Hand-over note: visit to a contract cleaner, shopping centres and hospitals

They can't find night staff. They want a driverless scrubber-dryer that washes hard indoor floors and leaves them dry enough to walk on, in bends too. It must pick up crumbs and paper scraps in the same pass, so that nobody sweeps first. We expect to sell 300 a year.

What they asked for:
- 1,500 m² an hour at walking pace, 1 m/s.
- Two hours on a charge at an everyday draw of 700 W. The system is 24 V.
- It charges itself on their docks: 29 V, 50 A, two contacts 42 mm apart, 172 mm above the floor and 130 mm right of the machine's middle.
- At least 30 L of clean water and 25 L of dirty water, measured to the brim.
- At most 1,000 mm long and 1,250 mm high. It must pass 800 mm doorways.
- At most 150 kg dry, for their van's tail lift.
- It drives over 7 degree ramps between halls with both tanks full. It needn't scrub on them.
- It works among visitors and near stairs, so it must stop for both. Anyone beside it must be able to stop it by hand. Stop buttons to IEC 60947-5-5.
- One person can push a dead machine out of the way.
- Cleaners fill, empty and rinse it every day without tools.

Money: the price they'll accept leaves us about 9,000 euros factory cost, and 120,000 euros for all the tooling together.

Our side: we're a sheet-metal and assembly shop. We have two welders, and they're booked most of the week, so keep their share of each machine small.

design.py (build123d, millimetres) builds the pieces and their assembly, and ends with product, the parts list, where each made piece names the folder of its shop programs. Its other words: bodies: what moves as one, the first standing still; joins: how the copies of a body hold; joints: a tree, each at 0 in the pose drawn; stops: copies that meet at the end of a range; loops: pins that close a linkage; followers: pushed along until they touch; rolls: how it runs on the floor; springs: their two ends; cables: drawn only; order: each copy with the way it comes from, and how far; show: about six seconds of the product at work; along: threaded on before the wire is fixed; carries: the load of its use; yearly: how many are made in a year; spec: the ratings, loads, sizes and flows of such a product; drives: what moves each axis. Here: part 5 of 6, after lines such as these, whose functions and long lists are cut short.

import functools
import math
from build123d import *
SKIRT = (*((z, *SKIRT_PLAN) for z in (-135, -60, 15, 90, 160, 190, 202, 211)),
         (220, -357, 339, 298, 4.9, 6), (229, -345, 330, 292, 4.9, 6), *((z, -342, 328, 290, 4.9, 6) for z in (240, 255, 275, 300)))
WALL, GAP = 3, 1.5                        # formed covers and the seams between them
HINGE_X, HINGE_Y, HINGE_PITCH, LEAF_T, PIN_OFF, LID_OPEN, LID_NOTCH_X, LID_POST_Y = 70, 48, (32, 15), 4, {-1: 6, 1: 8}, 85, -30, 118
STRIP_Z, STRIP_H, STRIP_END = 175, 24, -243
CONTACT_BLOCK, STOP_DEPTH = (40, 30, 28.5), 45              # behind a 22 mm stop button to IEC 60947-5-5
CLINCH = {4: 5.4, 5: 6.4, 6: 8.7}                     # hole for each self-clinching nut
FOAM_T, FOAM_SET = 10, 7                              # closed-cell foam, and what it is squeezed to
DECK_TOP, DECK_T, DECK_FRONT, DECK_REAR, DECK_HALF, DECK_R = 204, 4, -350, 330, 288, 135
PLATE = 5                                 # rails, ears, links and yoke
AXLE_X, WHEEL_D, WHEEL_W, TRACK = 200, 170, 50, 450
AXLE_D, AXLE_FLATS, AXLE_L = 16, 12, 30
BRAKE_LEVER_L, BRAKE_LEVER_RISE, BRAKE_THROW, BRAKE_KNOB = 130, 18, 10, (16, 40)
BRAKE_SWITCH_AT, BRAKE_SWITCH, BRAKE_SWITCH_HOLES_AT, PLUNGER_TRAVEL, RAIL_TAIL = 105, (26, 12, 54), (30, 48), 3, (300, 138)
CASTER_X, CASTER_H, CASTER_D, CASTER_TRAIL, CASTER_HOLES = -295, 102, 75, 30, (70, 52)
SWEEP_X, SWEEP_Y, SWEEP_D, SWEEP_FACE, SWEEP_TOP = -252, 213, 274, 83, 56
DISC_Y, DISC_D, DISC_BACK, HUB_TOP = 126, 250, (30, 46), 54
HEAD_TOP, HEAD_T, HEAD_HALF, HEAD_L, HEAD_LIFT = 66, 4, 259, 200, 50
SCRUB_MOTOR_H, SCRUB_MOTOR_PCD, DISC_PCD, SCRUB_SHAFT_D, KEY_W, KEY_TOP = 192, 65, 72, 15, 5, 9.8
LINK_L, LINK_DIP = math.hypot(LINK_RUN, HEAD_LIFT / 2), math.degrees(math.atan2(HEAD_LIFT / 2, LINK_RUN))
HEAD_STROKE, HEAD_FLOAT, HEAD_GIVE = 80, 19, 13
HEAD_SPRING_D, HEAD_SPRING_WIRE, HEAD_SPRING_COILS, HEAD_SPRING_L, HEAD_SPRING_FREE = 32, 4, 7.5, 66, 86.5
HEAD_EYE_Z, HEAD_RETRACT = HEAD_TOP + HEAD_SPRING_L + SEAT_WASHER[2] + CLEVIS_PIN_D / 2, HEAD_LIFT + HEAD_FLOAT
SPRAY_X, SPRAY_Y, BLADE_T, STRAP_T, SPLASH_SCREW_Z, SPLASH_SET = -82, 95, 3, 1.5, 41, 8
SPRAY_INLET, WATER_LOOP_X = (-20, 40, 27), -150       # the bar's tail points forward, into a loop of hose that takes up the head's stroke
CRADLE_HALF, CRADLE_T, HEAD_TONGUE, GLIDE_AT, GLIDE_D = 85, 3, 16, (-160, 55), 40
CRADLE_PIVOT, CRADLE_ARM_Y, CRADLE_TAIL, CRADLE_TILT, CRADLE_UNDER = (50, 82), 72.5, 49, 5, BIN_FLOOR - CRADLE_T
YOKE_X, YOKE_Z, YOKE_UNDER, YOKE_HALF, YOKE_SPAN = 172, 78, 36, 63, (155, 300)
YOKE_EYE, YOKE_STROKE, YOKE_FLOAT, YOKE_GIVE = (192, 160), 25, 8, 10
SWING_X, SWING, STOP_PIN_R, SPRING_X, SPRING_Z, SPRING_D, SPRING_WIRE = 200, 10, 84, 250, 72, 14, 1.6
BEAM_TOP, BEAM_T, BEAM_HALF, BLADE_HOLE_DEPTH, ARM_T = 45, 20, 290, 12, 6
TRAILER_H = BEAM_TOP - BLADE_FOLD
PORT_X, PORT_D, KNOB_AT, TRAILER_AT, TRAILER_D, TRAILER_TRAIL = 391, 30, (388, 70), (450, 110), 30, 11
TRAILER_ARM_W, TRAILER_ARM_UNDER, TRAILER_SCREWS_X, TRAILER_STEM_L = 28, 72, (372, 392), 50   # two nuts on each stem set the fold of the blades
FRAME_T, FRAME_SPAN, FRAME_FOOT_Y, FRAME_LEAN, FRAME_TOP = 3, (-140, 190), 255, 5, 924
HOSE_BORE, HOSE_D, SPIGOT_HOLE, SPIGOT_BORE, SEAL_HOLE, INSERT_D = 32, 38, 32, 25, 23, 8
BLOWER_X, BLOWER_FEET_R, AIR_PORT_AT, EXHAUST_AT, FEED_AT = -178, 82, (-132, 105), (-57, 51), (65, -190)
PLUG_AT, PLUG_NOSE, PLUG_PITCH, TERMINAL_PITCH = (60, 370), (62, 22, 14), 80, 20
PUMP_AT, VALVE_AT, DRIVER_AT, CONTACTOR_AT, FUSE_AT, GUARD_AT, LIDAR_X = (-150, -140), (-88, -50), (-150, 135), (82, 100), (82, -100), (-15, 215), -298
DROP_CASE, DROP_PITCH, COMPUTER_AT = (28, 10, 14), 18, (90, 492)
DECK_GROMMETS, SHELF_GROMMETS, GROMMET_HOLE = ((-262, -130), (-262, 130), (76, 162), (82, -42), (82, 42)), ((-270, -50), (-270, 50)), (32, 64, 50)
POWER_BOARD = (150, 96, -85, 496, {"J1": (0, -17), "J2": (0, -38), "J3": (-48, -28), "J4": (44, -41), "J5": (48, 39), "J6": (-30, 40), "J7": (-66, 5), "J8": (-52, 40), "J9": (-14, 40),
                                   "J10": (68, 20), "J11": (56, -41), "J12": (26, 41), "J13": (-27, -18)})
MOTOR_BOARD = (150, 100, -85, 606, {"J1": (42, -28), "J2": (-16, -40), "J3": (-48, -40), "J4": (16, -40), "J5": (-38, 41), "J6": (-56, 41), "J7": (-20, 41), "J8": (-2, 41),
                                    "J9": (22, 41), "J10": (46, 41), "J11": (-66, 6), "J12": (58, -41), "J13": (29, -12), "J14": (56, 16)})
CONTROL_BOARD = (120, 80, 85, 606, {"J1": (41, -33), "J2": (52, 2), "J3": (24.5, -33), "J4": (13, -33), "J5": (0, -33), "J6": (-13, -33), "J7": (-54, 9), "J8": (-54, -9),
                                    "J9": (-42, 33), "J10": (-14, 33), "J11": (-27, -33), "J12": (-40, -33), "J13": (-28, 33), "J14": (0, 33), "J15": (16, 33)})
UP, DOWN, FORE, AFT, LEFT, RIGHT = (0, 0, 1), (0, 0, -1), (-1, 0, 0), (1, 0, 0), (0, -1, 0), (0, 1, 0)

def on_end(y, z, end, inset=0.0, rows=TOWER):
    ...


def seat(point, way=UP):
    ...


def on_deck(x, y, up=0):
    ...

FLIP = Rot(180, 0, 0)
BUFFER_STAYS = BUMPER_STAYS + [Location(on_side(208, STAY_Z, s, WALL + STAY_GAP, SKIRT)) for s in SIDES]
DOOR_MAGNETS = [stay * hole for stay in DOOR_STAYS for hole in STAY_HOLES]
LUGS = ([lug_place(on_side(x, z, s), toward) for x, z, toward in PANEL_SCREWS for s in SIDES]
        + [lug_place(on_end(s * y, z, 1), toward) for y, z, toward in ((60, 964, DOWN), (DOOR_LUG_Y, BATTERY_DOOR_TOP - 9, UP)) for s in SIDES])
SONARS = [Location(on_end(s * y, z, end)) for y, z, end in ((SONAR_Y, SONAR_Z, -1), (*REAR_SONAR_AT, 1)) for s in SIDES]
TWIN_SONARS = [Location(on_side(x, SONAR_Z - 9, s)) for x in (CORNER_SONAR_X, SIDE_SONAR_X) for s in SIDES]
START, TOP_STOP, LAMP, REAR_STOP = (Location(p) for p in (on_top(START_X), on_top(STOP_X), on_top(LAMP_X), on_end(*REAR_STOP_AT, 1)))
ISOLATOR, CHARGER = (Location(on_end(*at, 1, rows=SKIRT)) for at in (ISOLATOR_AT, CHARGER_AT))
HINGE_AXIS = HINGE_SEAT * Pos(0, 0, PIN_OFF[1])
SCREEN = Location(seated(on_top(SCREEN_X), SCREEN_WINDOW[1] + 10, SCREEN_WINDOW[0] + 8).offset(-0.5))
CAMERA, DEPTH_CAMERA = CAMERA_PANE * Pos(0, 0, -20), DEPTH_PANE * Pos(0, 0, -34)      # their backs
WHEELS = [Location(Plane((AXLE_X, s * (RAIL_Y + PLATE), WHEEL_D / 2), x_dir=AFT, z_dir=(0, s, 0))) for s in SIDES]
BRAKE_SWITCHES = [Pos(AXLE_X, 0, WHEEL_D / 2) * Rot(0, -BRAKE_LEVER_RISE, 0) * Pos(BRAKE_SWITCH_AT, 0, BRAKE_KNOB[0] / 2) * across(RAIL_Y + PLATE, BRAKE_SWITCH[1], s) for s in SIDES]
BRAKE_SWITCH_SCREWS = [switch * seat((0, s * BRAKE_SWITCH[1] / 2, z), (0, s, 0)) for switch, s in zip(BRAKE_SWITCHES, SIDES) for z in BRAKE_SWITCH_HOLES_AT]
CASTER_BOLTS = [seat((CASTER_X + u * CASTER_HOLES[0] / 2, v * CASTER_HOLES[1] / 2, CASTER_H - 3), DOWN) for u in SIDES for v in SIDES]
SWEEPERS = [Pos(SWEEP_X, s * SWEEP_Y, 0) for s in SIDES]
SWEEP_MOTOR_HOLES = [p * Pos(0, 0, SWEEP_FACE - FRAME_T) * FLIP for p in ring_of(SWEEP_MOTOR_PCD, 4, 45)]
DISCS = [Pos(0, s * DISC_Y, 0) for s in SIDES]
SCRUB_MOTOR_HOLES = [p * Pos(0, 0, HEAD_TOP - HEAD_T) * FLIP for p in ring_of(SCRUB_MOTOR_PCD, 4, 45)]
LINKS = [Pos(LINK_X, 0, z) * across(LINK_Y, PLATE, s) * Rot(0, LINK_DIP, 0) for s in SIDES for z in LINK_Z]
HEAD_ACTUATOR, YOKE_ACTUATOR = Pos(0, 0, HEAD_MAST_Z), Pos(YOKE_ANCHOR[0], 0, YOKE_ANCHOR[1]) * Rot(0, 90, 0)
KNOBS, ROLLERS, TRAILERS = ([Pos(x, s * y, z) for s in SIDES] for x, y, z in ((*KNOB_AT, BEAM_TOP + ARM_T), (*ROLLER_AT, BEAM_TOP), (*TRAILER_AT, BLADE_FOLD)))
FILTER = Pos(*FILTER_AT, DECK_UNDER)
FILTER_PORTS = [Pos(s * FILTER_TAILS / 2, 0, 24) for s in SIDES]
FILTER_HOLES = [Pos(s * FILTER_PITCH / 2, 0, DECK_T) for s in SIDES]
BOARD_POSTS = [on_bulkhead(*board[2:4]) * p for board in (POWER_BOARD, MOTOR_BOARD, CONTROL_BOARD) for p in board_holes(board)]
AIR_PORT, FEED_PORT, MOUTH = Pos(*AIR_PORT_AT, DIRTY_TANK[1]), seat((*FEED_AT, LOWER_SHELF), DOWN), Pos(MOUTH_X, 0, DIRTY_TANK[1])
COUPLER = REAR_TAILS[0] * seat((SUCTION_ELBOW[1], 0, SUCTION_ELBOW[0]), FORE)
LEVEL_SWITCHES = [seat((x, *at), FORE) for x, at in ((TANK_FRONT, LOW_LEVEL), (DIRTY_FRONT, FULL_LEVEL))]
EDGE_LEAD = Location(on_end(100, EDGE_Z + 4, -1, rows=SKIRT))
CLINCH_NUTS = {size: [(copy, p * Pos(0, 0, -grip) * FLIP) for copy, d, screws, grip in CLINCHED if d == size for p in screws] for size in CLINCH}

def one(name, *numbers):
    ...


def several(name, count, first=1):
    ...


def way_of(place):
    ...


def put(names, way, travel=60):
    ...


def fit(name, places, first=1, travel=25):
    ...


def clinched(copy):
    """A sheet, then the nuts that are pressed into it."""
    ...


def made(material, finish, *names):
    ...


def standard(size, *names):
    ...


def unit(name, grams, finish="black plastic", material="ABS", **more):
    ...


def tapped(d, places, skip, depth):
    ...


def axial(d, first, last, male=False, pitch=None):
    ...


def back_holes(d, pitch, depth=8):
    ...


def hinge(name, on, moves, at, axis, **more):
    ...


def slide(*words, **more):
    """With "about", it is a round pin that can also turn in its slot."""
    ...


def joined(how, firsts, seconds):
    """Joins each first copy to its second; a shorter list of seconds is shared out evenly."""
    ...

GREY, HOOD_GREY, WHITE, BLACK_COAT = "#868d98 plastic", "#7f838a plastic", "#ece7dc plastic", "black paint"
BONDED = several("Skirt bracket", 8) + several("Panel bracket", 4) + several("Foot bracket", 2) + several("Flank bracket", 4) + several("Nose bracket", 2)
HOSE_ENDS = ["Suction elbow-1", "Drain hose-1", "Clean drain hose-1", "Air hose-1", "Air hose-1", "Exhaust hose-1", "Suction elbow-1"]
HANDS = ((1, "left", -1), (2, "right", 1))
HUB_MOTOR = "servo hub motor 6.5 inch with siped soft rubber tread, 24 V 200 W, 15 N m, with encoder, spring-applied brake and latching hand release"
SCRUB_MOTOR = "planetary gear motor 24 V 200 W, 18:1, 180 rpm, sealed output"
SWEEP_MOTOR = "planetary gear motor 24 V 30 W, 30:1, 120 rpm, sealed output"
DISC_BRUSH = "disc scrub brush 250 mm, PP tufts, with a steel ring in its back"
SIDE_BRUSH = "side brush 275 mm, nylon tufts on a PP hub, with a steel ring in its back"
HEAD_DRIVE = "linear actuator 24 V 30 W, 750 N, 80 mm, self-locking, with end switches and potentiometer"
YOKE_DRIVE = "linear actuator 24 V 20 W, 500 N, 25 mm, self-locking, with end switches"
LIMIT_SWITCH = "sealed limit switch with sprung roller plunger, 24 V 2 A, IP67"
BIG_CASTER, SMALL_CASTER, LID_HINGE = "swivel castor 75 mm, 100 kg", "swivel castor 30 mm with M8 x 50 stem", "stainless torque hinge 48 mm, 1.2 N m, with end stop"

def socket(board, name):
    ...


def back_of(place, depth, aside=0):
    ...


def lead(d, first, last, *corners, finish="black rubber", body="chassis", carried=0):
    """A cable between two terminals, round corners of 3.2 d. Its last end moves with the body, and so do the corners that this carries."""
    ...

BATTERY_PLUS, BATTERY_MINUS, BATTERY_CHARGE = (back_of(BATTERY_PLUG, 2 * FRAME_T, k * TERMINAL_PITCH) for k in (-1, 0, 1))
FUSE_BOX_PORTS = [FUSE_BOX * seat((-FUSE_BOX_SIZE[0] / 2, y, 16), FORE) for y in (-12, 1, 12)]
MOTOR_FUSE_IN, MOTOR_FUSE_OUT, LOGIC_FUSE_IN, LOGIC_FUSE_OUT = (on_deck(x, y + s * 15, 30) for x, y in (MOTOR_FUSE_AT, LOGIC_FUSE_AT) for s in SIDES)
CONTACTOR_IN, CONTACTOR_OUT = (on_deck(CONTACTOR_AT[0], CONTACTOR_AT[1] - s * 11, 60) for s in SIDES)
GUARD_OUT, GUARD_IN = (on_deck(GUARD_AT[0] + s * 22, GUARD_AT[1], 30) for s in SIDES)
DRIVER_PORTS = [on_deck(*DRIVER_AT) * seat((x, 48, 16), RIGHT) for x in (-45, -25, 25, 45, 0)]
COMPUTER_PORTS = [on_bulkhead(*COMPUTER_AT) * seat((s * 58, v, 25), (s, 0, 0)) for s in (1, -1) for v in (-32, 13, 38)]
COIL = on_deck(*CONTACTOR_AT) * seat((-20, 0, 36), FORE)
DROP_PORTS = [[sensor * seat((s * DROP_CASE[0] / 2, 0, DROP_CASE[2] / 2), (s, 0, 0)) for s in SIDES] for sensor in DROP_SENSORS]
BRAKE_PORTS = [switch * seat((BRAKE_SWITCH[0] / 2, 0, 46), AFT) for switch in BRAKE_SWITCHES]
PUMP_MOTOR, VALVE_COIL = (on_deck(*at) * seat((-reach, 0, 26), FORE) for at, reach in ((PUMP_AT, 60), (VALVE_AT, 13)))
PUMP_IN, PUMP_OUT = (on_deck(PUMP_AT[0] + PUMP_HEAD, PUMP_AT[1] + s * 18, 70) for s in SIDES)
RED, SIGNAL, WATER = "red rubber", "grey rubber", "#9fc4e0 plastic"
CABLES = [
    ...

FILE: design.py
    lead(8, back_of(ISOLATOR, 45, 5), CONTACTOR_IN,
         (135, -125, 170), (135, -125, 115), (135, 45, 115), (135, 45, 185), (80, 45, 185), (80, 45, 315), (25, 45, 315), (25, 110, 315), (80, 110, 315), finish=RED),
    lead(8, CONTACTOR_OUT, socket(POWER_BOARD, "J1"), (80, 90, 410), (80, -30, 410), (-280, -30, 410), (-280, -30, 480), (-280, -85, 480), finish=RED),
    lead(8, BATTERY_MINUS, socket(POWER_BOARD, "J2"), (-270, 60, 370), (-270, 60, 460), (-270, -85, 460)),
    lead(8, CONTACTOR_OUT, MOTOR_FUSE_IN, (55, 89, 270), (55, 210, 270), finish=RED),
    lead(8, MOTOR_FUSE_OUT, socket(MOTOR_BOARD, "J1"), (55, 232, 378), (-200, 232, 378), (-278, 150, 378), (-278, 42, 378), (-278, 42, 578), (-278, -127, 578), finish=RED),
    lead(8, socket(POWER_BOARD, "J2"), socket(MOTOR_BOARD, "J12"), (-255, -85, 458), (-255, -143, 565)),
    lead(8, CONTACTOR_IN, LOGIC_FUSE_IN, (92, 210, 275), finish=RED),
    lead(4, LOGIC_FUSE_OUT, socket(POWER_BOARD, "J5"),
         (92, 240, 355), (92, 165, 355), (92, 165, 405), (-306, 165, 405), (-306, -68, 405), (-266, -68, 405), (-266, -68, 440), (-266, -160, 440), (-266, -160, 535),
         (-266, -133, 535), finish=RED),
    lead(5, socket(POWER_BOARD, "J10"), COIL, (-260, -153, 516), (-260, -153, 450), (-260, -55, 450), (-260, -55, 405), (-300, -55, 405), (-300, 100, 405), (43, 100, 405), (43, 100, 240)),
    # Charging
    lead(8, back_of(CHARGER, 12, 5), GUARD_IN, (230, 136, 172), (170, 136, 162), (110, 136, 162), (74, 168, 162), (74, 168, 285), (7, 215, 285), finish=RED),
    lead(8, GUARD_OUT, BATTERY_CHARGE, (-35, 215, 370), (-35, 80, 370), finish=RED),
    lead(8, back_of(CHARGER, 12, -5), BATTERY_MINUS, (230, 125, 172), (170, 125, 164), (105, 125, 164), (70, 156, 164), (70, 156, 345), (70, 60, 345)),
    # From the power board
    lead(10, socket(POWER_BOARD, "J3"), DRIVER_PORTS[0], (-265, -35, 470), (-265, 70, 470), (-265, 70, 290), (-265, 170, 290), (-195, 222, 290), (-195, 222, 220)),
    lead(4, socket(POWER_BOARD, "J4"), DRIVER_PORTS[4],
         (-240, -129, 455), (-240, -129, 428), (-248, 45, 428), (-248, 45, 380), (-248, 205, 380), (-150, 205, 380), (-150, 205, 220), finish=RED),
    lead(5, socket(POWER_BOARD, "J7"), COMPUTER_PORTS[1], (-280, -20, 500), (-280, -55, 500), (-280, -55, 540), (-280, -5, 540), (-235, -5, 540), (-235, -5, 505)),
    lead(4, socket(POWER_BOARD, "J8"), socket(CONTROL_BOARD, "J1"), (-250, -35, 535), (-250, 15, 535), (-250, 15, 575), (-250, 45, 575)),
    lead(4, socket(POWER_BOARD, "J6"), back_of(TOP_STOP, STOP_DEPTH),
         (-250, -55, 535), (-250, -55, 655), (-250, -109, 655), (-250, -109, 720), (-235, -145, 760), (-205, -154, 935), (60, -154, 935),
         (60, -145, 1030), (40, -90, 1036), (-78, 0, 1016), finish=RED, body="lid", carried=2),
    lead(4, socket(POWER_BOARD, "J9"), REAR_STOP * seat((-CONTACT_BLOCK[0] / 2, 0, -34), FORE),
         (-250, -70, 535), (-250, -125, 535), (-250, -125, 705), (-190, -125, 705), (-190, -220, 705), (225, -220, 705), (238, -180, 705), (222, -175, 922), finish=RED),
    lead(4, socket(POWER_BOARD, "J11"), back_of(EDGE_LEAD, 0),
         (-255, -141, 455), (-255, -141, 428), (-255, 70, 428), (-255, 70, 210), (-255, 130, 210), (-255, 130, 70), (-255, 100, 70), finish=RED),
    lead(4, socket(POWER_BOARD, "J12"), BRAKE_PORTS[1],
         (-244, -111, 536), (-244, -111, 548), (-244, -8, 548), (-272, 64, 440), (-272, 64, 384), (-60, 64, 384), (30, 54, 336), (74, 50, 290), (74, 50, 180), (74, 72, 180), (116, 140, 146),
         (250, 140, 146), (262, 140, 186), (320, 140, 186), (320, 198, 181), finish=RED),
    lead(4, BRAKE_PORTS[1], BRAKE_PORTS[0], (326, 198, 183), (326, 100, 192), (263, 100, 192), (263, -100, 192), (326, -100, 192), (326, -198, 183), finish=RED),
    lead(10, socket(POWER_BOARD, "J13"), FUSE_BOX_PORTS[0], (-300, -58, 478), (-300, -100, 600), (-258, -121, 650), (-258, -121, 840), (-222, -127, 895), (-222, -127, 940), finish=RED),
    lead(7, socket(MOTOR_BOARD, "J13"), FUSE_BOX_PORTS[1], (-246, -114, 594), (-246, -117, 720), (-212, -114, 790), (-212, -114, 940), finish=RED),
    lead(5, socket(MOTOR_BOARD, "J14"), FUSE_BOX_PORTS[2], (-258, -141, 622), (-258, -111, 665), (-258, -111, 720), (-212, -103, 790), (-212, -103, 940), finish=RED),
    # Motors, pump and valve
    lead(7, DRIVER_PORTS[2], back_of(WHEELS[0], AXLE_L),
         (-125, 210, 220), (-125, 210, 275), (-125, -40, 275), (90, -40, 275), (90, -40, 165), (90, -115, 165), (200, -115, 165), (200, -115, 85)),
    lead(7, DRIVER_PORTS[3], back_of(WHEELS[1], AXLE_L),
         (-105, 210, 220), (-105, 210, 315), (-45, 210, 315), (-45, 35, 315), (85, 35, 315), (85, 35, 145), (85, 110, 145), (200, 110, 145), (200, 110, 85)),
    lead(7, socket(MOTOR_BOARD, "J2"), DISCS[0] * Pos(0, 0, HEAD_TOP + SCRUB_MOTOR_H),
         (-270, -70, 565), (-270, -120, 565), (-270, -120, 450), (-270, -45, 450), (-270, -45, 395), (0, -45, 395), (0, -45, 335), (0, -126, 300), body="head", carried=1),
    lead(7, socket(MOTOR_BOARD, "J3"), DISCS[1] * Pos(0, 0, HEAD_TOP + SCRUB_MOTOR_H),
         (-290, -35, 565), (-290, -35, 395), (-150, -35, 395), (-150, 45, 395), (0, 45, 395), (0, 45, 335), (0, 126, 300), body="head", carried=1),
    lead(7, socket(MOTOR_BOARD, "J4"), on_deck(BLOWER_X, 0) * seat((0, -45, 51), LEFT),
         (-260, -100, 565), (-260, -100, 470), (-260, -40, 470), (-260, -40, 410), (-180, -40, 410), (-180, -90, 410), (-180, -90, 255)),
    lead(5, socket(MOTOR_BOARD, "J5"), SWEEPERS[0] * seat((-19, 0, 160), FORE),
         (-255, -45, 645), (-255, -45, 530), (-255, 30, 530), (-255, 30, 245), (-255, -135, 245), (-255, -135, 160), (-290, -135, 160), (-290, -215, 160)),
    lead(5, socket(MOTOR_BOARD, "J6"), SWEEPERS[1] * seat((-19, 0, 160), FORE),
         (-295, -30, 645), (-295, -30, 430), (-295, 40, 430), (-260, 40, 430), (-260, 40, 210), (-260, 140, 210), (-260, 140, 160), (-295, 140, 160), (-295, 215, 160)),
    lead(4, socket(MOTOR_BOARD, "J7"), PUMP_MOTOR, (-280, -65, 645), (-280, -65, 490), (-250, -65, 490), (-250, -65, 230), (-250, -140, 230)),
    lead(4, socket(MOTOR_BOARD, "J8"), VALVE_COIL, (-285, -85, 645), (-285, -85, 450), (-285, -50, 450), (-285, -50, 345), (-230, -50, 345), (-230, -50, 230)),
    lead(5, socket(MOTOR_BOARD, "J9"), HEAD_ACTUATOR * seat((-62, 0, -35), FORE),
         (-290, -105, 645), (-290, -45, 645), (-290, -45, 366), (-150, -45, 366), (-150, 0, 366), body="head actuator"),
    lead(5, socket(MOTOR_BOARD, "J10"), YOKE_ACTUATOR * seat((0, 62, -32), RIGHT),
         (-280, -130, 645), (-280, -130, 460), (-280, -45, 460), (-280, -45, 388), (-45, -45, 388), (-45, 35, 388), (-45, 35, 300), (75, 35, 300),
         (75, 35, 160), (75, 110, 160), (300, 110, 160), body="squeegee actuator"),
    # Computer
    lead(4, COMPUTER_PORTS[0], on_deck(LIDAR_X, 0) * seat((38, 20, 11), AFT),
         (-235, 15, 460), (-235, 15, 425), (-235, 50, 425), (-265, 50, 425), (-265, 50, 275), (-265, 20, 275), (-230, 20, 275), (-230, 20, 215), finish=SIGNAL),
    lead(4, COMPUTER_PORTS[2], socket(CONTROL_BOARD, "J4"), (-235, 15, 530), (-235, 15, 575), (-265, 15, 575), (-265, 70, 575), finish=SIGNAL),
    lead(4, COMPUTER_PORTS[3], back_of(SCREEN, 14, 55),
         (-235, 165, 460), (-285, 165, 460), (-285, 125, 460), (-255, 125, 460), (-255, 125, 720), (-225, 148, 760), (-205, 148, 945), (165, 148, 945), (165, 55, 1005), finish=SIGNAL),
    lead(4, COMPUTER_PORTS[4], back_of(CAMERA, 0),
         (-235, 165, 505), (-290, 165, 505), (-290, 125, 505), (-260, 125, 505), (-260, 125, 695), (-260, 55, 695), (-260, 55, 955), (-260, 0, 955), finish=SIGNAL),
    lead(4, COMPUTER_PORTS[5], DEPTH_CAMERA * seat((-45, 0, 12), FORE),
         (-235, 190, 530), (-205, 190, 530), (-205, 190, 675), (-250, 190, 675), (-250, 115, 675), (-250, 115, 905), (-280, 115, 905), finish=SIGNAL),
    # From the control board
    lead(6, socket(CONTROL_BOARD, "J2"), socket(MOTOR_BOARD, "J11"), (-255, 35, 610), (-255, -20, 610), finish=SIGNAL),
    lead(4, socket(CONTROL_BOARD, "J3"), DRIVER_PORTS[1], (-255, 60, 575), (-255, 60, 410), (-175, 60, 410), (-175, 200, 410), (-175, 200, 220), finish=SIGNAL),
    lead(3, socket(CONTROL_BOARD, "J6"), DROP_PORTS[0][0],
         (-250, 100, 575), (-250, 100, 550), (-215, 100, 550), (-215, -60, 550), (-215, -60, 425), (-260, -60, 425), (-260, -60, 275), (-295, -125, 275), (-295, -125, 243), finish=SIGNAL),
    lead(3, socket(CONTROL_BOARD, "J11"), DROP_PORTS[1][1],
         (-250, 110, 575), (-250, 110, 550), (-290, 110, 550), (-290, 60, 550), (-290, 60, 275), (-295, 125, 275), (-295, 125, 243), finish=SIGNAL),
    lead(4, socket(CONTROL_BOARD, "J5"), DROP_PORTS[3][0],
         (-276, 85, 573), (-276, 72, 440), (-276, 72, 355), (-60, 72, 355), (60, 60, 330), (90, 49, 300), (90, 49, 138), (110, 128, 138), (250, 128, 138), (293, 128, 150), finish=SIGNAL),
    lead(3, DROP_PORTS[3][0], DROP_PORTS[2][1], (293, 105, 150), (255, 105, 193), (255, -105, 193), (293, -105, 150), finish=SIGNAL),
    lead(3, socket(CONTROL_BOARD, "J15"), HEAD_ACTUATOR * seat((-62, 0, -25), FORE),
         (-284, 69, 639), (-284, 28, 639), (-284, 28, 376), (-130, 28, 376), (-130, 0, 376), finish=SIGNAL, body="head actuator"),
    lead(4, socket(CONTROL_BOARD, "J12"), back_of(Location(on_end(185, STRIP_Z, -1, rows=SKIRT)), WALL),
         (-250, 125, 575), (-250, 125, 545), (-250, 65, 545), (-285, 65, 545), (-285, 65, 410), (-285, 135, 410), (-255, 135, 410), (-255, 135, 175),
         (-255, 185, 175), finish=SIGNAL),
    lead(4, socket(CONTROL_BOARD, "J9"), LEVEL_SWITCHES[0] * Pos(0, 0, 12),
         (-250, 125, 640), (-250, 195, 640), (-205, 195, 640), (-205, 195, 455), (-205, 105, 455), finish=SIGNAL),
    lead(4, socket(CONTROL_BOARD, "J13"), LEVEL_SWITCHES[1] * Pos(0, 0, 12),
         (-260, 115, 640), (-260, 115, 850), (-222, 85, 850), (-222, -62, 850), finish=SIGNAL),
    lead(4, socket(CONTROL_BOARD, "J10"), back_of(START, 32),
         (-250, 100, 640), (-250, 100, 675), (-250, 70, 675), (-250, 70, 645), (-250, 110, 645), (-250, 110, 935), (-220, 140, 935), (60, 140, 935),
         (60, 145, 1030), (40, 90, 1036), (-157, 20, 1022), finish=SIGNAL, body="lid", carried=2),
    lead(4, socket(CONTROL_BOARD, "J14"), back_of(LAMP, 20),
         (-275, 85, 640), (-275, 120, 640), (-245, 120, 640), (-245, 120, 895), (-280, 120, 895), (-280, 65, 895), (-250, 65, 895), (-250, 0, 895), finish=SIGNAL),
    # Sonar chains, from the front to the rear on each side
    lead(3, socket(CONTROL_BOARD, "J7"), back_of(SONARS[0], 18, -4), (-280, 140, 615), (-280, 140, 675), (-280, -120, 675), (-280, -120, 520), finish=SIGNAL),
    lead(3, back_of(SONARS[0], 18, 4), back_of(TWIN_SONARS[0], 16, -5),
         (-275, -125, 520), (-275, -125, 485), (-275, -165, 485), (-225, -165, 485), (-225, -165, 510), finish=SIGNAL),
    lead(3, back_of(TWIN_SONARS[0], 16, 5), TWIN_SONARS[2] * seat((0, 22, -11), RIGHT),
         (-215, -230, 510), (-155, -230, 510), (-155, -230, 545), (-155, -260, 545), (-15, -260, 545), finish=SIGNAL),
    lead(3, TWIN_SONARS[2] * seat((0, -22, -11), LEFT), SONARS[2] * seat((0, 8, -13), RIGHT),
         (-15, -265, 460), (-15, -240, 460), (265, -240, 460), (285, -198, 460), (285, -198, 542), (289, -168, 542), finish=SIGNAL),
    lead(3, socket(CONTROL_BOARD, "J8"), back_of(SONARS[1], 18, 4), (-265, 140, 595), (-265, 95, 595), (-265, 95, 520), (-265, 120, 520), finish=SIGNAL),
    lead(3, back_of(SONARS[1], 18, -4), back_of(TWIN_SONARS[1], 16, 5),
         (-265, 125, 520), (-265, 125, 545), (-265, 155, 545), (-225, 155, 545), (-225, 155, 510), finish=SIGNAL),
    lead(3, back_of(TWIN_SONARS[1], 16, -5), TWIN_SONARS[3] * seat((0, 22, -11), RIGHT),
         (-215, 230, 510), (-155, 230, 510), (-155, 260, 510), (-155, 260, 545), (-15, 260, 545), finish=SIGNAL),
    lead(3, TWIN_SONARS[3] * seat((0, -22, -11), LEFT), SONARS[3] * seat((0, 8, -13), RIGHT),
         (-15, 265, 460), (-15, 240, 460), (265, 240, 460), (285, 198, 460), (285, 198, 542), (289, 168, 542), finish=SIGNAL),
    # Hoses, drawn as cables and without their clips: four water lines of 8 mm bore, and the stretch hose of the squeegee
    lead(11, FEED_PORT * Pos(0, 0, 22), FILTER * FILTER_PORTS[1], (*FEED_AT, 360), (16, -240, 270), finish=WATER),
    lead(11, FILTER * FILTER_PORTS[0], PUMP_IN, (-12, -240, 320), (-100, -158, 320), finish=WATER),
    lead(11, PUMP_OUT, on_deck(*VALVE_AT, 70), (-100, -122, 315), (-88, -50, 315), finish=WATER),
    lead(11, on_deck(*VALVE_AT, -16), Pos(SPRAY_X, 0, HEAD_TOP) * Pos(SPRAY_INLET),
         (*VALVE_AT, 150), (WATER_LOOP_X, VALVE_AT[1], 125), (WATER_LOOP_X, SPRAY_INLET[1], HEAD_TOP + SPRAY_INLET[2]), finish=WATER, body="head", carried=1),
    lead(HOSE_D, back_of(COUPLER, 3), Pos(PORT_X, 0, BEAM_TOP + 35), (375, 0, 700), (405, 0, 330), (391, 0, 220), body="squeegee"),
]

product = {
    "name": "Autonomous floor scrubber",
    "yearly": 300,
    "pieces": {
        **made("ABS", WHITE, "Front shell", "Rear shell", "Upper panel left", "Upper panel right", "Lower panel left", "Lower panel right", "Sonar bezel", "Twin bezel", "Seam lug",
               "Battery door"),
        **made("ABS", HOOD_GREY, "Hood", "Rear cover", "Top lid"),
        **made("ABS", GREY, "Bumper", "Side skirt left", "Side skirt right", "Rear skirt"),
        **made("ABS", "black plastic", "Side strip left", "Side strip right"),
        **made("acrylic", "#14161c plastic", "Camera window", "Depth window"),  # smoked, clear to infrared
        **made("acrylic", "clear", "Tank lid"),
        **made("mild steel S235", BLACK_COAT, "Chassis deck", "Rail", "Cross member", "Caster bridge", "Caster brace", "Actuator mast", "Yoke ear", "Anchor ear", "Sweeper bracket", "Side frame",
               "Lower shelf", "Upper shelf", "Bulkhead", "Camera mast", "Screen stand", "Battery tray", "Battery strap", "Battery stop", "Fuse stand", "Skirt stay", "End bracket", "Panel bracket"),
        **made("mild steel S235", "#8c9094 paint", "Handle", "Handle bridge", "Hinge post", "Lid post"),
        **made("stainless steel 430", "stainless steel", "Debris tray", "Door strike"),  # ferritic, so that magnets hold it
        **made("stainless steel 304", "stainless steel", "Tray cradle", "Head deck", "Link ear", "Lift ear", "Head link", "Splash strap", "Lift yoke", "Lift lever", "Trailing arm",
               "Spring fin", "Centring spring", "Rear strap", "Front strap", "Tank stop", "Skirt bracket", "Foot bracket", "Flank bracket", "Nose bracket", "Spring guide", "Head spring",
               "Trailer arm", "Drop bracket", "Rear drop bracket", "Cradle arm", "Cradle ear", "Lid frame"),
        **made("stainless steel 303", "stainless steel", "Pivot pin", "Roller sleeve"),
        **made("free-cutting steel 11SMnPb30", "zinc steel", "Clevis pin", "Head pin", "Lever pin"),
        **made("aluminium 6061-T6", "aluminium", "Sweeper hub", "Disc hub", "Squeegee beam", "Suction stub"),
        **made("acetal (POM)", "#46484a plastic", "Bush", "End roller"),
        **made("HDPE", "#dfe6ea plastic", "Clean tank", "Hose spigot", "Drain spigot", "Feed spigot", "Inlet pipe"),
        **made("HDPE", "#5f6b76 plastic", "Recovery tank"),
        **made("rubber NR", "#9c2a34 rubber", "Rear blade", "Front blade", "Splash blade"),
        **made("rubber EPDM", "black rubber", "Side edge left", "Side edge right", "Tray lip", "End seal", "Neck collar"),
        **made("foam", "black rubber", "Lid gasket", "Battery pad"),  # closed-cell EPDM
        **made("FR4", "green plastic", "Power board", "Motor board", "Control board"),
        # Screws go in with medium threadlocker, except where it would touch plastics
        **standard("ISO7380 M3x6", "Board screw"),
        **standard("ISO7380 M3x8", "Sweeper motor screw", "Camera screw", "Drop sensor screw"),
        **standard("ISO7380 M4x8", "Spray bar screw", "Screen screw", "Unit screw", "Drop bracket screw", "Computer screw", "Hinge screw", "Rear shell screw", "Plug screw", "Holder screw"),
        **standard("ISO7380 M4x10", "Cover screw", "Contact screw", "Splash screw", "Stand screw", "End seal screw", "Filter screw", "Fuse box screw", "Door screw"),
        **standard("ISO7380 M4x16", "Brake switch screw"),
        **standard("ISO7380 M5x8", "Blower screw", "Skirt screw", "Panel foot screw", "Tank stop screw", "Bracket screw", "Bulkhead screw", "Battery stop screw"),
        **standard("ISO7380 M5x10", "Sweeper bracket screw", "Mast screw", "Fuse stand screw"),
        **standard("ISO7380 M5x12", "Blade screw"),
        **standard("ISO7380 M6x10", "Shelf screw"),
        **standard("ISO7380 M6x12", "Frame foot screw", "Battery screw", "Bridge screw"),
        **standard("ISO7380 M6x16", "Scrub motor screw", "Shaft end screw", "Trailer arm screw"),
        **standard("ISO7380 M8x20", "Caster bolt"),
        **standard("ISO4762 M6x40", "Roller screw"),
        **standard("ISO4026 M5x8", "Set screw"),
        **standard("ISO7040 M8", "Caster nut", "Trailer nut"),
        **standard("ISO4035 M5", "Shoulder nut"),
        **standard("ISO4032 M8", "Height nut"),
        **standard("ISO10511 M16x1.5", "Axle nut"),
        **standard("ISO7089 M16", "Axle washer"),
        **standard("DIN6799 8", "Pivot clip"),
        **standard("DIN6799 6", "Clevis clip", "Head clip", "Lever clip"),
        "Standoff": {"bought": "STANDOFF M3x10"},
        "Lug insert": {"bought": "INSERT M4x6"},
        **{f"Clinch nut M{d}": {"bought": f"CLINCH M{d}"} for d in CLINCH},
        **{name: {"bought": "MAGNET 12x8"} for name in ("Disc magnet", "Sweeper magnet")},
        "Tray magnet": {"bought": "MAGNET 12x4"},
        "Tank pad": {"bought": "FOOT 20x8"},
        **{name: unit("grooved pin 8 x 24, ISO 8745", 9, "stainless steel", "stainless steel 304") for name in ("Spring peg", "Drive pin", "Sweeper pin")},
        "Tank insert": unit("blind knurled insert M5 with 7 mm collar", 5, "stainless steel", "stainless steel 304", threads=axial(5, FOAM_SET, -3)),
        "Door magnet": unit("pot magnet 10 x 15 with M4 stud, 15 N", 9, "zinc steel", "mild steel S235", threads=axial(4, 0, -6, True)),
        "Buffer": unit("rubber buffer 15 x 15 with M4 stud", 6, "black rubber", "rubber NR", threads=axial(4, 0, -6, True)),
        "Tray glide": unit("domed nylon glide 40 x 17 with M4 stud", 16, "white plastic", "PA6", threads=axial(4, 0, -CRADLE_T, True)),
        **{name: unit("sealing grommet 23 x 6 for a 16 mm stem", 4, "black rubber", "rubber NBR") for name in ("Switch seal", "Feed seal")},
        "Full switch seal": unit("sealing grommet 23 x 8 for a 16 mm stem", 4, "black rubber", "rubber NBR"),
        "Shaft end washer": unit("large washer 6.4 x 24 x 2", 7, "stainless steel", "stainless steel 304"),
        "Seat washer": unit("small washer 21 x 34 x 3, ISO 7092", 13, "stainless steel", "stainless steel 304"),
        "Roller washer": unit("large washer 6.4 x 18 x 1.6", 3, "stainless steel", "stainless steel 304"),
        "Star knob": unit("star knob screw M8 x 20", 28, material="PA6", threads=axial(8, 0, -20, True)),
        "Lid thumb screw": unit("thumb screw M5 x 14", 6, material="PA6", threads=axial(5, 0, -14, True)),
        "Lid seal": unit("self-adhesive sealing strip 20 x 2", 35, "black rubber", "rubber EPDM"),
        "Shelf dam": unit("self-adhesive rubber strip 6 x 12", 32, "black rubber", "rubber EPDM"),
        "Shoulder screw": unit("slotted shoulder screw M5 x 2.5, DIN 923", 4, "stainless steel", "stainless steel 304", threads=axial(5, 0, -7, True)),
        "Hose grommet": unit("grommet 48 x 3 for a 38 mm hose", 7, "black rubber", "rubber EPDM"),
        "Deck grommet": unit("open grommet 32 x 4", 3, "black rubber", "rubber EPDM"),
        "Upper grommet": unit("open grommet 32 x 3", 3, "black rubber", "rubber EPDM"),
        "Shelf grommet": unit("open grommet 64 x 3", 6, "black rubber", "rubber EPDM"),
        "Cross grommet": unit("open grommet 50 x 5", 5, "black rubber", "rubber EPDM"),
        "Hub motor stator": unit(HUB_MOTOR, 2840, "steel", "steel C45", threads=axial(AXLE_D, -PLATE, -AXLE_L, True, 1.5)),
        "Drive wheel": unit(HUB_MOTOR, 2100, "black rubber", "aluminium A380"),
        "Brake lever": unit(HUB_MOTOR, 60, "zinc steel", "mild steel S235"),
        "Brake switch": unit(LIMIT_SWITCH, 28, material="PA6"),
        "Brake plunger": unit(LIMIT_SWITCH, 12, "stainless steel", "stainless steel 304"),
        "Caster plate": unit(BIG_CASTER, 190, "zinc steel", "mild steel S235"),
        "Caster fork": unit(BIG_CASTER, 300, "zinc steel", "mild steel S235"),
        "Caster wheel": unit(BIG_CASTER, 160, "grey plastic", "PA6"),
        "Trailer stem": unit(SMALL_CASTER, 31, "stainless steel", "stainless steel 304", threads=axial(8, TRAILER_H, TRAILER_H + TRAILER_STEM_L, True)),
        "Trailer fork": unit(SMALL_CASTER, 25, "stainless steel", "stainless steel 304"),
        "Trailer wheel": unit(SMALL_CASTER, 10, "grey plastic", "PA6"),
        "Sweeper motor": unit(SWEEP_MOTOR, 560, "steel", "steel C45", threads=tapped(3, SWEEP_MOTOR_HOLES, FRAME_T, 11)),
        "Sweeper shaft": unit(SWEEP_MOTOR, 20, "stainless steel", "stainless steel 304"),
        "Scrub motor": unit(SCRUB_MOTOR, 4600, BLACK_COAT, "steel C45", threads=tapped(6, SCRUB_MOTOR_HOLES, HEAD_T, 19)),
        "Scrub shaft": unit(SCRUB_MOTOR, 170, "stainless steel", "stainless steel 304", threads=axial(6, DISC_BACK[0] + 1, DISC_BACK[0] + 19)),
        "Head actuator": unit(HEAD_DRIVE, 750, "aluminium", "aluminium 6063-T6"),
        "Head actuator rod": unit(HEAD_DRIVE, 130, "stainless steel", "stainless steel 304"),
        "Squeegee actuator": unit(YOKE_DRIVE, 680, "aluminium", "aluminium 6063-T6"),
        "Squeegee actuator rod": unit(YOKE_DRIVE, 100, "stainless steel", "stainless steel 304"),
        "Side brush": unit(SIDE_BRUSH, 280, "#141416 plastic", "PP"),
        "Side brush ring": unit(SIDE_BRUSH, 29, "zinc steel", "mild steel S235"),
        "Disc brush": unit(DISC_BRUSH, 890, "#26282c plastic", "PP"),
        "Brush ring": unit(DISC_BRUSH, 65, "zinc steel", "mild steel S235"),
        "Spray bar": unit("drip manifold with two nozzles", 40, "blue plastic", "PP"),
        "Float cage": unit("float shut-off cage with ball, 32 mm socket", 45, "white plastic", "PP"),
        "Demister": unit("demister sleeve for a 52 mm float cage", 30, "grey plastic", "PP"),
        "Strainer": unit("strainer basket 146 x 120 with handle and side inlet", 130, "yellow plastic", "PP"),
        "Level switch": unit("float level switch 5 V, 16 mm stem", 20, "white plastic", "PP"),
        "Suction elbow": unit("elbow hose 32 mm", 60, "black rubber", "rubber EPDM"),
        "Hose coupler": unit("hose tail 32 mm with screw cuff for stretch hose", 22, material="PP"),
        "Drain hose": unit("drain hose 32 mm x 800 with cap", 320, "black rubber", "rubber EPDM"),
        "Clean drain hose": unit("drain hose 32 mm x 350 with cap", 150, "black rubber", "rubber EPDM"),
        "Hose holder": unit("pipe clip 38 mm with M4 insert", 7, material="PA6", threads=axial(4, 0, 7)),
        "Filler cap": unit("vented push-in tank cap 90 mm", 70, "black rubber", "rubber EPDM"),
        "Air hose": unit("vacuum hose 32 mm", 280, "black rubber", "rubber EPDM"),
        "Exhaust hose": unit("elbow hose 32 mm, long", 65, "black rubber", "rubber EPDM"),
        "Hose clip": unit("spring band hose clip 38 mm", 11, "stainless steel", "stainless steel 304"),
        "Blower": unit("bypass vacuum blower 24 V 280 W", 2000, "aluminium", "aluminium A380"),
        "Rubber mount": unit("rubber bobbin mount 16 x 15, M5", 9, "black rubber", "rubber NR", threads=axial(5, 0, -6, True) + axial(5, 15, 8)),
        "Water filter": unit("bowl water filter with shut-off cock and tails for 8 mm hose", 90, "blue plastic", "PP", threads=tapped(4, FILTER_HOLES, DECK_T, DECK_T + 8)),
        "Pump": unit("diaphragm pump 24 V 15 W, 1.5 L/min", 520, material="PP"),
        "Valve": unit("solenoid valve 24 V 5 W", 110, material="PP"),
        "Battery": unit("slide-in LiFePO4 battery 24 V 75 Ah with BMS protection and thermistor", 19000, "#27476e plastic"),
        "Battery plug": unit("blind-mate drawer connector, 3 poles, 125 A", 110, material="PA6", threads=back_holes(4, PLUG_PITCH, FOAM_SET - 1)),
        "Fuse box": unit("sealed blade fuse box 32 V, IP67, with fuses of 40 A, 15 A and 10 A", 80, material="PA6"),
        "Main fuse": unit("fuse 80 A 32 V in covered holder", 60),
        "Motor fuse": unit("fuse 60 A 32 V in covered holder", 60),
        "Logic fuse": unit("fuse 7.5 A 32 V in covered holder", 55),
        "Charge guard": unit("ideal diode module 24 V 60 A with 60 A fuse", 120, BLACK_COAT, "aluminium 6063-T6"),
        "Contactor": unit("sealed contactor 24 V 100 A", 210),
        "Wheel driver": unit("two-channel servo driver 24 V 2 x 15 A, 2 x 30 A peak, CAN, with STO input, brake outputs and brake chopper", 450, BLACK_COAT, "aluminium 6063-T6"),
        "Lidar": unit("planar lidar sensor 5 V 2.5 W", 190),
        "Drop sensor": unit("laser time-of-flight drop sensor 5 V, 2 degree beam, range 4 m", 8, threads=back_holes(3, DROP_PITCH)),
        "Computer": unit("fanless navigation computer 12 V 25 W with Wi-Fi and 4G", 800, "aluminium", "aluminium 6063-T6"),
        "Camera": unit("USB camera 5 V", 30, threads=back_holes(3, 45)),

        "Depth camera": unit("USB depth camera 5 V", 75, BLACK_COAT, "aluminium 6063-T6", threads=back_holes(3, 45)),
        "Screen": unit("touch screen 5.5 inch, USB 5 V", 170, threads=back_holes(4, 50)),
        "Light strip": unit("LED light strip 12 V 6 W in a polycarbonate diffuser", 70, "#12a8ff plastic", "PC"),
        "Safety edge": unit("safety contact edge 24 x 12, normally closed", 240, "#26272c rubber", "rubber EPDM"),
        "Isolator": unit("battery isolator switch 100 A, 22 mm", 90, "red plastic", "PA6", threads=axial(22, 0, -16, True, 1)),
        "Charging contacts": unit("charging contact block 29 V 50 A", 90, material="PA6", threads=back_holes(4, 72)),
        "Sonar": unit("ultrasonic sensor 16 mm, 12 V, bus", 12, WHITE),
        "Twin sonar": unit("twin-head ultrasonic sensor 12 V, bus", 20, "#d9d5cc plastic"),
        "Start button": unit("start push button 22 mm, 56 mm bezel", 45, "#3d4a48 plastic", "PA6", threads=axial(22, 0, -16, True, 1)),
        "Stop button": unit("emergency stop button 22 mm, latching", 35, "#c01830 plastic", "PA6", threads=axial(22, 0, -16, True, 1)),
        "Contact block": unit("contact block for a 22 mm stop button, 2 NC", 25, material="PA6"),
        "Button nut": unit("ring nut M22 x 1", 2, material="PA6", threads=axial(22, 0, 6, pitch=1)),
        "Status lamp": unit("LED indicator lamp 12 mm, 12 V", 6, "#5c5f68 plastic", "PC"),
        "Hinge base": unit(LID_HINGE, 48, "stainless steel", "stainless steel 304"),
        "Hinge leaf": unit(LID_HINGE, 44, "stainless steel", "stainless steel 304"),
    },
    "bodies": {
        "chassis": one("Chassis deck"),
        **{f"{hand} wheel": one("Drive wheel", n) for n, hand, _ in HANDS},
        **{f"{hand} brake lever": one("Brake lever", n) for n, hand, _ in HANDS},
        **{f"{hand} brake plunger": one("Brake plunger", n) for n, hand, _ in HANDS},
        "caster fork": one("Caster fork"),
        "caster wheel": one("Caster wheel"),
        **{f"{hand} side brush": [f"{name}-{n}" for name in ("Sweeper shaft", "Sweeper hub", "Set screw", "Side brush", "Side brush ring")]
           + several("Sweeper pin", 2, 2 * n - 1) + several("Sweeper magnet", 2, 2 * n - 1) for n, hand, _ in HANDS},
        **{f"link {n}": one("Head link", n) + one("Bush", n, n + 4) for n in (1, 2, 3, 4)},
        "head": [copy for name, count in (("Head deck", 1), ("Link ear", 2), ("Lift ear", 2), ("Scrub motor", 2), ("Scrub motor screw", 8), ("Splash blade", 2), ("Splash strap", 2),
                                          ("Splash screw", 6), ("Spray bar", 1), ("Spray bar screw", 2), ("Spring guide", 1), ("Head spring", 1), ("Cradle ear", 2))
                 for copy in several(name, count)] + [copy for name in ("Pivot pin", "Pivot clip") for copy in one(name, 5, 6, 7, 8, 13, 14)],
        "cradle": ["Tray cradle-1", "Tray lip-1", "Debris tray-1"] + several("Cradle arm", 2) + several("Tray glide", 2) + several("Tray magnet", 2) + one("Bush", 13, 14),
        "head pin": ["Head pin-1", "Head clip-1", "Seat washer-1"],
        **{f"{hand} disc": [f"{name}-{n}" for name in ("Scrub shaft", "Disc hub", "Shaft end washer", "Shaft end screw", "Disc brush", "Brush ring")]
           + several("Drive pin", 3, 3 * n - 2) + several("Disc magnet", 3, 3 * n - 2) for n, hand, _ in HANDS},
        "head actuator": one("Head actuator"),
        "head rod": one("Head actuator rod"),
        "yoke": one("Lift yoke") + several("Lift lever", 2) + several("Bush", 4, 9) + several("Spring peg", 2) + several("Centring spring", 2) + ["Pivot pin-12", "Pivot clip-12"],
        "squeegee pin": ["Lever pin-1", "Lever clip-1"],
        "squeegee actuator": one("Squeegee actuator"),
        "squeegee rod": one("Squeegee actuator rod"),
        "squeegee": [copy for name, count in (("Trailing arm", 1), ("Spring fin", 1), ("Squeegee beam", 1), ("Rear blade", 1), ("Front blade", 1), ("Rear strap", 1), ("Front strap", 1),
                                              ("Blade screw", 10), ("Suction stub", 1), ("Star knob", 2), ("Roller sleeve", 2), ("Roller washer", 2), ("Roller screw", 2),
                                              ("Trailer stem", 2), ("Trailer nut", 2), ("Height nut", 2), ("Trailer arm", 2), ("Trailer arm screw", 4), ("End seal", 2),
                                              ("End seal screw", 2)) for copy in several(name, count)] + ["Spring peg-3", "Pivot pin-11", "Pivot clip-11"],
        **{f"{hand} {name.lower()}": one(name, n) for name in ("End roller", "Trailer fork", "Trailer wheel") for n, hand, _ in HANDS},
        "lid": ["Top lid-1", "Lid frame-1", "Start button-1", "Stop button-1", "Contact block-1"] + several("Hinge leaf", 2) + several("Button nut", 2) + several("Hinge screw", 4),
    },
    "joins": [
        # MIG fillet welds
        *joined("weld", several("Rail", 2) + several("Cross member", 2) + one("Caster bridge") + several("Actuator mast", 2) + several("Anchor ear", 2), one("Chassis deck")),
        *joined("weld", several("Cross member", 2) * 2, several("Rail", 2)),
        *joined("weld", ["Caster bridge-1", "Caster brace-1"], one("Cross member")),
        ["Caster brace-1", "Caster bridge-1", "weld"],
        *joined("weld", several("Yoke ear", 2), one("Cross member", 2)),
        *joined("weld", several("Skirt stay", 10), one("Chassis deck")),
        *joined("weld", one("Handle") + several("Hinge post", 2) + several("Lid post", 2), one("Handle bridge")),
        # TIG fillet welds; the lift ears are welded from outside, clear of the spring
        *joined("weld", several("Link ear", 2) + several("Lift ear", 2) + several("Cradle ear", 2) + one("Spring guide"), one("Head deck")),
        *joined("weld", several("Cradle arm", 2), one("Tray cradle")),
        *joined("weld", several("Lift lever", 2), one("Lift yoke")),
        ["Spring fin-1", "Trailing arm-1", "weld"],
        # the spigots are spin-welded by their flanges, and the pipe has a hot-air fillet
        *joined("weld", ["Hose spigot-1", "Drain spigot-1", "Inlet pipe-1"], one("Recovery tank")),
        ["Drain spigot-2", "Clean tank-1", "weld"],
        *joined("press", several("Bush", 8), several("Head link", 4) * 2),
        *joined("press", several("Bush", 4, 9), one("Lift yoke")),
        *joined("press", one("Bush", 13, 14), several("Cradle arm", 2)),
        # grooved pins grip by their ridges, which are drawn smooth
        *joined("press", several("Spring peg", 3), ["Lift yoke-1", "Lift yoke-1", "Spring fin-1"]),
        *joined("press", several("Drive pin", 6), several("Disc hub", 2)),
        *joined("press", several("Sweeper pin", 4), several("Sweeper hub", 2)),
        # standoffs and nuts clinch: the sheet flows into their undercuts
        *joined("press", several("Standoff", len(BOARD_POSTS)), one("Bulkhead")),
        *[[f"Clinch nut M{d}-{n}", owner, "press"] for d, nuts in CLINCH_NUTS.items() for n, (owner, _) in enumerate(nuts, 1)],
        # knurled inserts are melted in
        *joined("press", several("Tank insert", 4), one("Recovery tank")),
        *joined("press", several("Lug insert", len(LUGS)), several("Seam lug", len(LUGS))),
        ["Demister-1", "Float cage-1", "press"],
        # rubber stretched over a stem or over a bead
        *joined("press", several("Level switch", 2) + one("Feed spigot"), ["Switch seal-1", "Full switch seal-1", "Feed seal-1"]),
        *joined("press", HOSE_ENDS, one("Inlet pipe") + several("Drain spigot", 2) + one("Hose spigot") + one("Blower") * 2 + one("Hose coupler")),
        *joined("clamp", several("Hose clip", len(HOSE_ENDS)), HOSE_ENDS),
        *joined("snap", ["Float cage-1", "Filler cap-1"], ["Hose spigot-1", "Clean tank-1"]),
        *joined("snap", HOSE_ENDS[1:3], several("Hose holder", 2)),
        *joined("snap", several("Contact block", 2), several("Stop button", 2)),
        *joined("snap", several("Hose grommet", 2), ["Lower shelf-1", "Upper shelf-1"]),
        *joined("snap", ["Switch seal-1", "Full switch seal-1", "Feed seal-1"], ["Clean tank-1", "Recovery tank-1", "Clean tank-1"]),
        *joined("snap", several("Deck grommet", len(DECK_GROMMETS)), one("Chassis deck")),
        *joined("snap", several("Shelf grommet", 2) + several("Upper grommet", 2) + several("Cross grommet", 2), ["Lower shelf-1", "Upper shelf-1", "Cross member-2"]),
        # brushes, side doors and tray pull off by hand, but have no joint of their own
        *joined("magnet", several("Disc magnet", 6), several("Brush ring", 2)),
        *joined("magnet", several("Sweeper magnet", 4), several("Side brush ring", 2)),
        *joined("magnet", several("Door magnet", 8), several("Door strike", 4)),
        *joined("magnet", several("Tray magnet", 2), one("Debris tray")),
        ["Clean tank-1", "Lower shelf-1", "rests"],
        ["Recovery tank-1", "Upper shelf-1", "rests"],
        ["Strainer-1", "Recovery tank-1", "rests"],
        # self-adhesive
        *joined("glue", several("Tank pad", 8), several("Side frame", 2)),
        *joined("glue", ["Battery pad-1", "Lid gasket-1", "Lid seal-1", "Shelf dam-1"], ["Battery tray-1", "Tank lid-1", "Hood-1", "Upper shelf-1"]),
        # primer and cyanoacrylate, for rubber
        *joined("glue", ["Safety edge-1", "Tray lip-1", "Neck collar-1"], ["Bumper-1", "Tray cradle-1", "Rear shell-1"]),
        *[[f"Side edge {hand}-1", f"Side skirt {hand}-1", "glue"] for _, hand, _ in HANDS],
        # silicone
        *joined("glue", several("Sonar", 4), several("Sonar bezel", 4)),
        ["Light strip-1", "Bumper-1", "glue"],
        # methacrylate adhesive
        *joined("glue", BONDED, ["Bumper-1"] * 4 + ["Rear skirt-1"] * 4 + ["Lower panel left-1"] * 2 + ["Lower panel right-1"] * 2 + ["Front shell-1"] * 4 + ["Hood-1"] * 4),
        *joined("glue", several("Sweeper magnet", 4), several("Sweeper hub", 2)),
        *joined("glue", several("Door strike", 4), ["Side skirt left-1", "Side skirt right-1"]),
        *joined("glue", several("Disc magnet", 6), several("Disc hub", 2)),
        *joined("glue", several("Tray magnet", 2), one("Tray cradle")),
        *joined("glue", ["Suction stub-1", "Lid frame-1"], ["Squeegee beam-1", "Top lid-1"]),
        *joined("glue", several("Seam lug", 8) + [f"{name}-{n}" for name in ("Sonar bezel", "Twin bezel", "Twin sonar") for n in (1, 2)], one("Front shell")),
        *joined("glue", one("Seam lug", 9, 10, 13, 14, 15, 16) + one("Sonar bezel", 3, 4), one("Rear shell")),
        *joined("glue", one("Seam lug", 11, 12), one("Rear cover")),
        *joined("glue", ["Camera window-1", "Depth window-1", "Status lamp-1"], one("Hood")),
        *[join for n, hand, _ in HANDS for join in joined("glue", [f"Side strip {hand}-1", f"Twin bezel-{n + 2}", f"Twin sonar-{n + 2}"], one(f"Upper panel {hand}"))],
    ],
    "joints": [
        *[hinge(f"{hand} wheel", "chassis", f"{hand} wheel", (AXLE_X, s * TRACK / 2, WHEEL_D / 2), LEFT) for _, hand, s in HANDS],
        *[hinge(f"{hand} brake release", "chassis", f"{hand} brake lever", WHEELS[n - 1].position, RIGHT, range=[0, BRAKE_THROW], holds_by=[f"Hub motor stator-{n}", f"Brake lever-{n}"])
          for n, hand, _ in HANDS],
        *[slide(f"{hand} brake plunger", "chassis", f"{hand} brake plunger", (BRAKE_SWITCHES[n - 1] * Pos(0, 0, 18)).position, way_of(BRAKE_SWITCHES[n - 1] * FLIP),
                range=[0, PLUNGER_TRAVEL]) for n, hand, _ in HANDS],
        hinge("caster swivel", "chassis", "caster fork", (CASTER_X, 0, CASTER_H - 10), UP),
        hinge("caster wheel", "caster fork", "caster wheel", (CASTER_X + CASTER_TRAIL, 0, CASTER_D / 2), LEFT),
        *[hinge(f"{hand} side brush", "chassis", f"{hand} side brush", (SWEEP_X, s * SWEEP_Y, SWEEP_FACE), (0, 0, s)) for _, hand, s in HANDS],
        *[hinge(f"link {n}", "chassis", f"link {n}", place.position, LEFT) for n, place in enumerate(LINKS, 1)],
        hinge("head level", "link 1", "head", (LINKS[0] * Pos(LINK_L, 0, 0)).position, LEFT),
        hinge("head actuator eye", "chassis", "head actuator", HEAD_ACTUATOR.position, LEFT),
        slide("head float", "head", "head pin", (0, 0, HEAD_EYE_Z), UP, about=list(LEFT), range=[-HEAD_GIVE, HEAD_FLOAT], after={"head lift": HEAD_FLOAT},
              holds_by="load"),  # the floor under the discs, against the spring
        # the rod takes up the slots before it lifts; below 0 it follows the wear of the brushes
        slide("head lift", "head actuator", "head rod", (0, 0, HEAD_EYE_Z), UP, range=[HEAD_RETRACT - HEAD_STROKE, HEAD_RETRACT], after={"head float.slide": HEAD_FLOAT}),
        *[hinge(f"{hand} disc", "head", f"{hand} disc", (0, s * DISC_Y, HEAD_TOP), (0, 0, s)) for _, hand, s in HANDS],
        hinge("cradle tilt", "head", "cradle", (CRADLE_PIVOT[0], 0, CRADLE_PIVOT[1]), RIGHT, range=[0, CRADLE_TILT], holds_by="load"),  # the floor under the glides
        hinge("yoke tilt", "chassis", "yoke", (YOKE_X, 0, YOKE_Z), LEFT),
        hinge("squeegee actuator eye", "chassis", "squeegee actuator", YOKE_ACTUATOR.position, LEFT),
        slide("squeegee float", "yoke", "squeegee pin", (YOKE_EYE[0], 0, YOKE_EYE[1]), FORE, about=list(LEFT), range=[-YOKE_GIVE, YOKE_FLOAT], after={"squeegee lift": YOKE_FLOAT},
              holds_by="load"),  # the floor under the blades
        slide("squeegee lift", "squeegee actuator", "squeegee rod", (YOKE_EYE[0], 0, YOKE_EYE[1]), FORE, range=[0, YOKE_STROKE], after={"squeegee float.slide": 0}),
        hinge("squeegee swing", "yoke", "squeegee", (SWING_X, 0, BEAM_TOP), UP, range=[-SWING, SWING]),
        *[hinge(f"{hand} end roller", "squeegee", f"{hand} end roller", ROLLERS[n - 1].position, UP) for n, hand, _ in HANDS],
        *[hinge(f"{hand} trailer swivel", "squeegee", f"{hand} trailer fork", (TRAILERS[n - 1] * Pos(0, 0, TRAILER_H - 6)).position, UP) for n, hand, _ in HANDS],
        *[hinge(f"{hand} trailer wheel", f"{hand} trailer fork", f"{hand} trailer wheel", (TRAILERS[n - 1] * Pos(TRAILER_TRAIL, 0, TRAILER_D / 2)).position, LEFT) for n, hand, _ in HANDS],
        hinge("lid", "chassis", "lid", HINGE_AXIS.position, RIGHT, range=[0, LID_OPEN], holds_by=["Hinge base-1", "Hinge leaf-1"]),
    ],
    "loops": [
        *[{"between": [f"link {n}", "head"], "at": list((LINKS[n - 1] * Pos(LINK_L, 0, 0)).position), "axis": list(LEFT)} for n in (2, 3, 4)],
        {"between": ["head rod", "head pin"], "at": [0, 0, HEAD_EYE_Z], "axis": list(LEFT)},
        {"between": ["squeegee rod", "squeegee pin"], "at": [YOKE_EYE[0], 0, YOKE_EYE[1]], "axis": list(LEFT)},
    ],
    "followers": [{"joint": f"{hand} brake plunger", "between": [f"Brake plunger-{n}", f"Brake lever-{n}"], "toward": 1} for n, hand, _ in HANDS],
    "stops": [{"joint": joint, "at": end, "between": pair} for joint, ends, pair in (
        ("squeegee swing", (-SWING, SWING), ["Trailing arm-1", "Pivot pin-12"]), ("head float.slide", (-HEAD_GIVE, HEAD_FLOAT), ["Head pin-1", "Lift ear-1"]),
        ("squeegee float.slide", (-YOKE_GIVE, YOKE_FLOAT), ["Lever pin-1", "Lift lever-1"]),
        ("cradle tilt", (0,), ["Tray cradle-1", "Head deck-1"]), ("cradle tilt", (CRADLE_TILT,), ["Cradle arm-1", "Head deck-1"])) for end in ends],
    "springs": [{"copy": f"Centring spring-{n}", "from": ["yoke", [SPRING_X, s * (YOKE_HALF - PLATE), SPRING_Z]], "to": ["squeegee", [SPRING_X, s * PLATE / 2, SPRING_Z]]} for n, _, s in HANDS]
    + [{"copy": "Head spring-1", "from": ["head", [0, 0, HEAD_TOP]], "to": ["head pin", [0, 0, HEAD_TOP + HEAD_SPRING_L]]}],
    "drives": [
        *[{"joint": f"{hand} wheel", "by": [f"Hub motor stator-{n}", f"Drive wheel-{n}"], "rated": 15, "peak": 30, "speed": 760, "brake": True} for n, hand, _ in HANDS],
        *[{"joint": f"{hand} side brush", "by": [f"Sweeper motor-{n}", f"Sweeper shaft-{n}"], "rated": 1.8, "peak": 4, "speed": 720} for n, hand, _ in HANDS],
        *[{"joint": f"{hand} disc", "by": [f"Scrub motor-{n}", f"Scrub shaft-{n}"], "rated": 8, "peak": 16, "speed": 1080} for n, hand, _ in HANDS],
        # the actuators have no brake of their own: their screws lock themselves
        {"joint": "head lift", "by": ["Head actuator-1", "Head actuator rod-1"], "rated": 750, "peak": 900, "speed": 10, "brake": True},
        {"joint": "squeegee lift", "by": ["Squeegee actuator-1", "Squeegee actuator rod-1"], "rated": 500, "peak": 600, "speed": 10, "brake": True},
    ],
    "rolls": {"along": list(FORE), "wheels": [["left wheel", "Drive wheel-1"], ["right wheel", "Drive wheel-2"], ["caster wheel", "Caster wheel-1"]]},
    "carries": [{"on": ["Clean tank-1"], "newtons": 405}, {"on": ["Recovery tank-1"], "newtons": 295}],  # both tanks full to the brim
    "cables": CABLES,
    "order": [
        # the chassis is coated once it is welded, and then stands on a trestle, so that parts can come from below
        *clinched("Chassis deck-1"),
        put(several("Rail", 2) + one("Caster bridge") + several("Anchor ear", 2) + several("Skirt stay", 10), DOWN),
        put(several("Cross member", 2), DOWN, 150),
        put(one("Caster brace"), DOWN),
        put(several("Yoke ear", 2), AFT),
        put(several("Actuator mast", 2), UP),
        put(several("Deck grommet", len(DECK_GROMMETS)), UP, 20),
        put(several("Cross grommet", 2), AFT, 20),
        *fit("Door magnet", DOOR_MAGNETS),
        *fit("Buffer", BUFFER_STAYS),
        *[put([f"Hub motor stator-{n}", f"Drive wheel-{n}", f"Brake lever-{n}"], DOWN, 130) for n in (1, 2)],
        *fit("Axle washer", [p * FLIP for p in WHEELS]),
        *fit("Axle nut", [p * FLIP for p in WHEELS]),
        *[put([f"Brake switch-{n}", f"Brake plunger-{n}"], (0, s, 0), 25) for n, _, s in HANDS],
        *fit("Brake switch screw", BRAKE_SWITCH_SCREWS),
        put(["Caster plate-1", "Caster fork-1", "Caster wheel-1"], DOWN),
        *fit("Caster bolt", CASTER_BOLTS),
        put(several("Caster nut", 4), UP, 20),
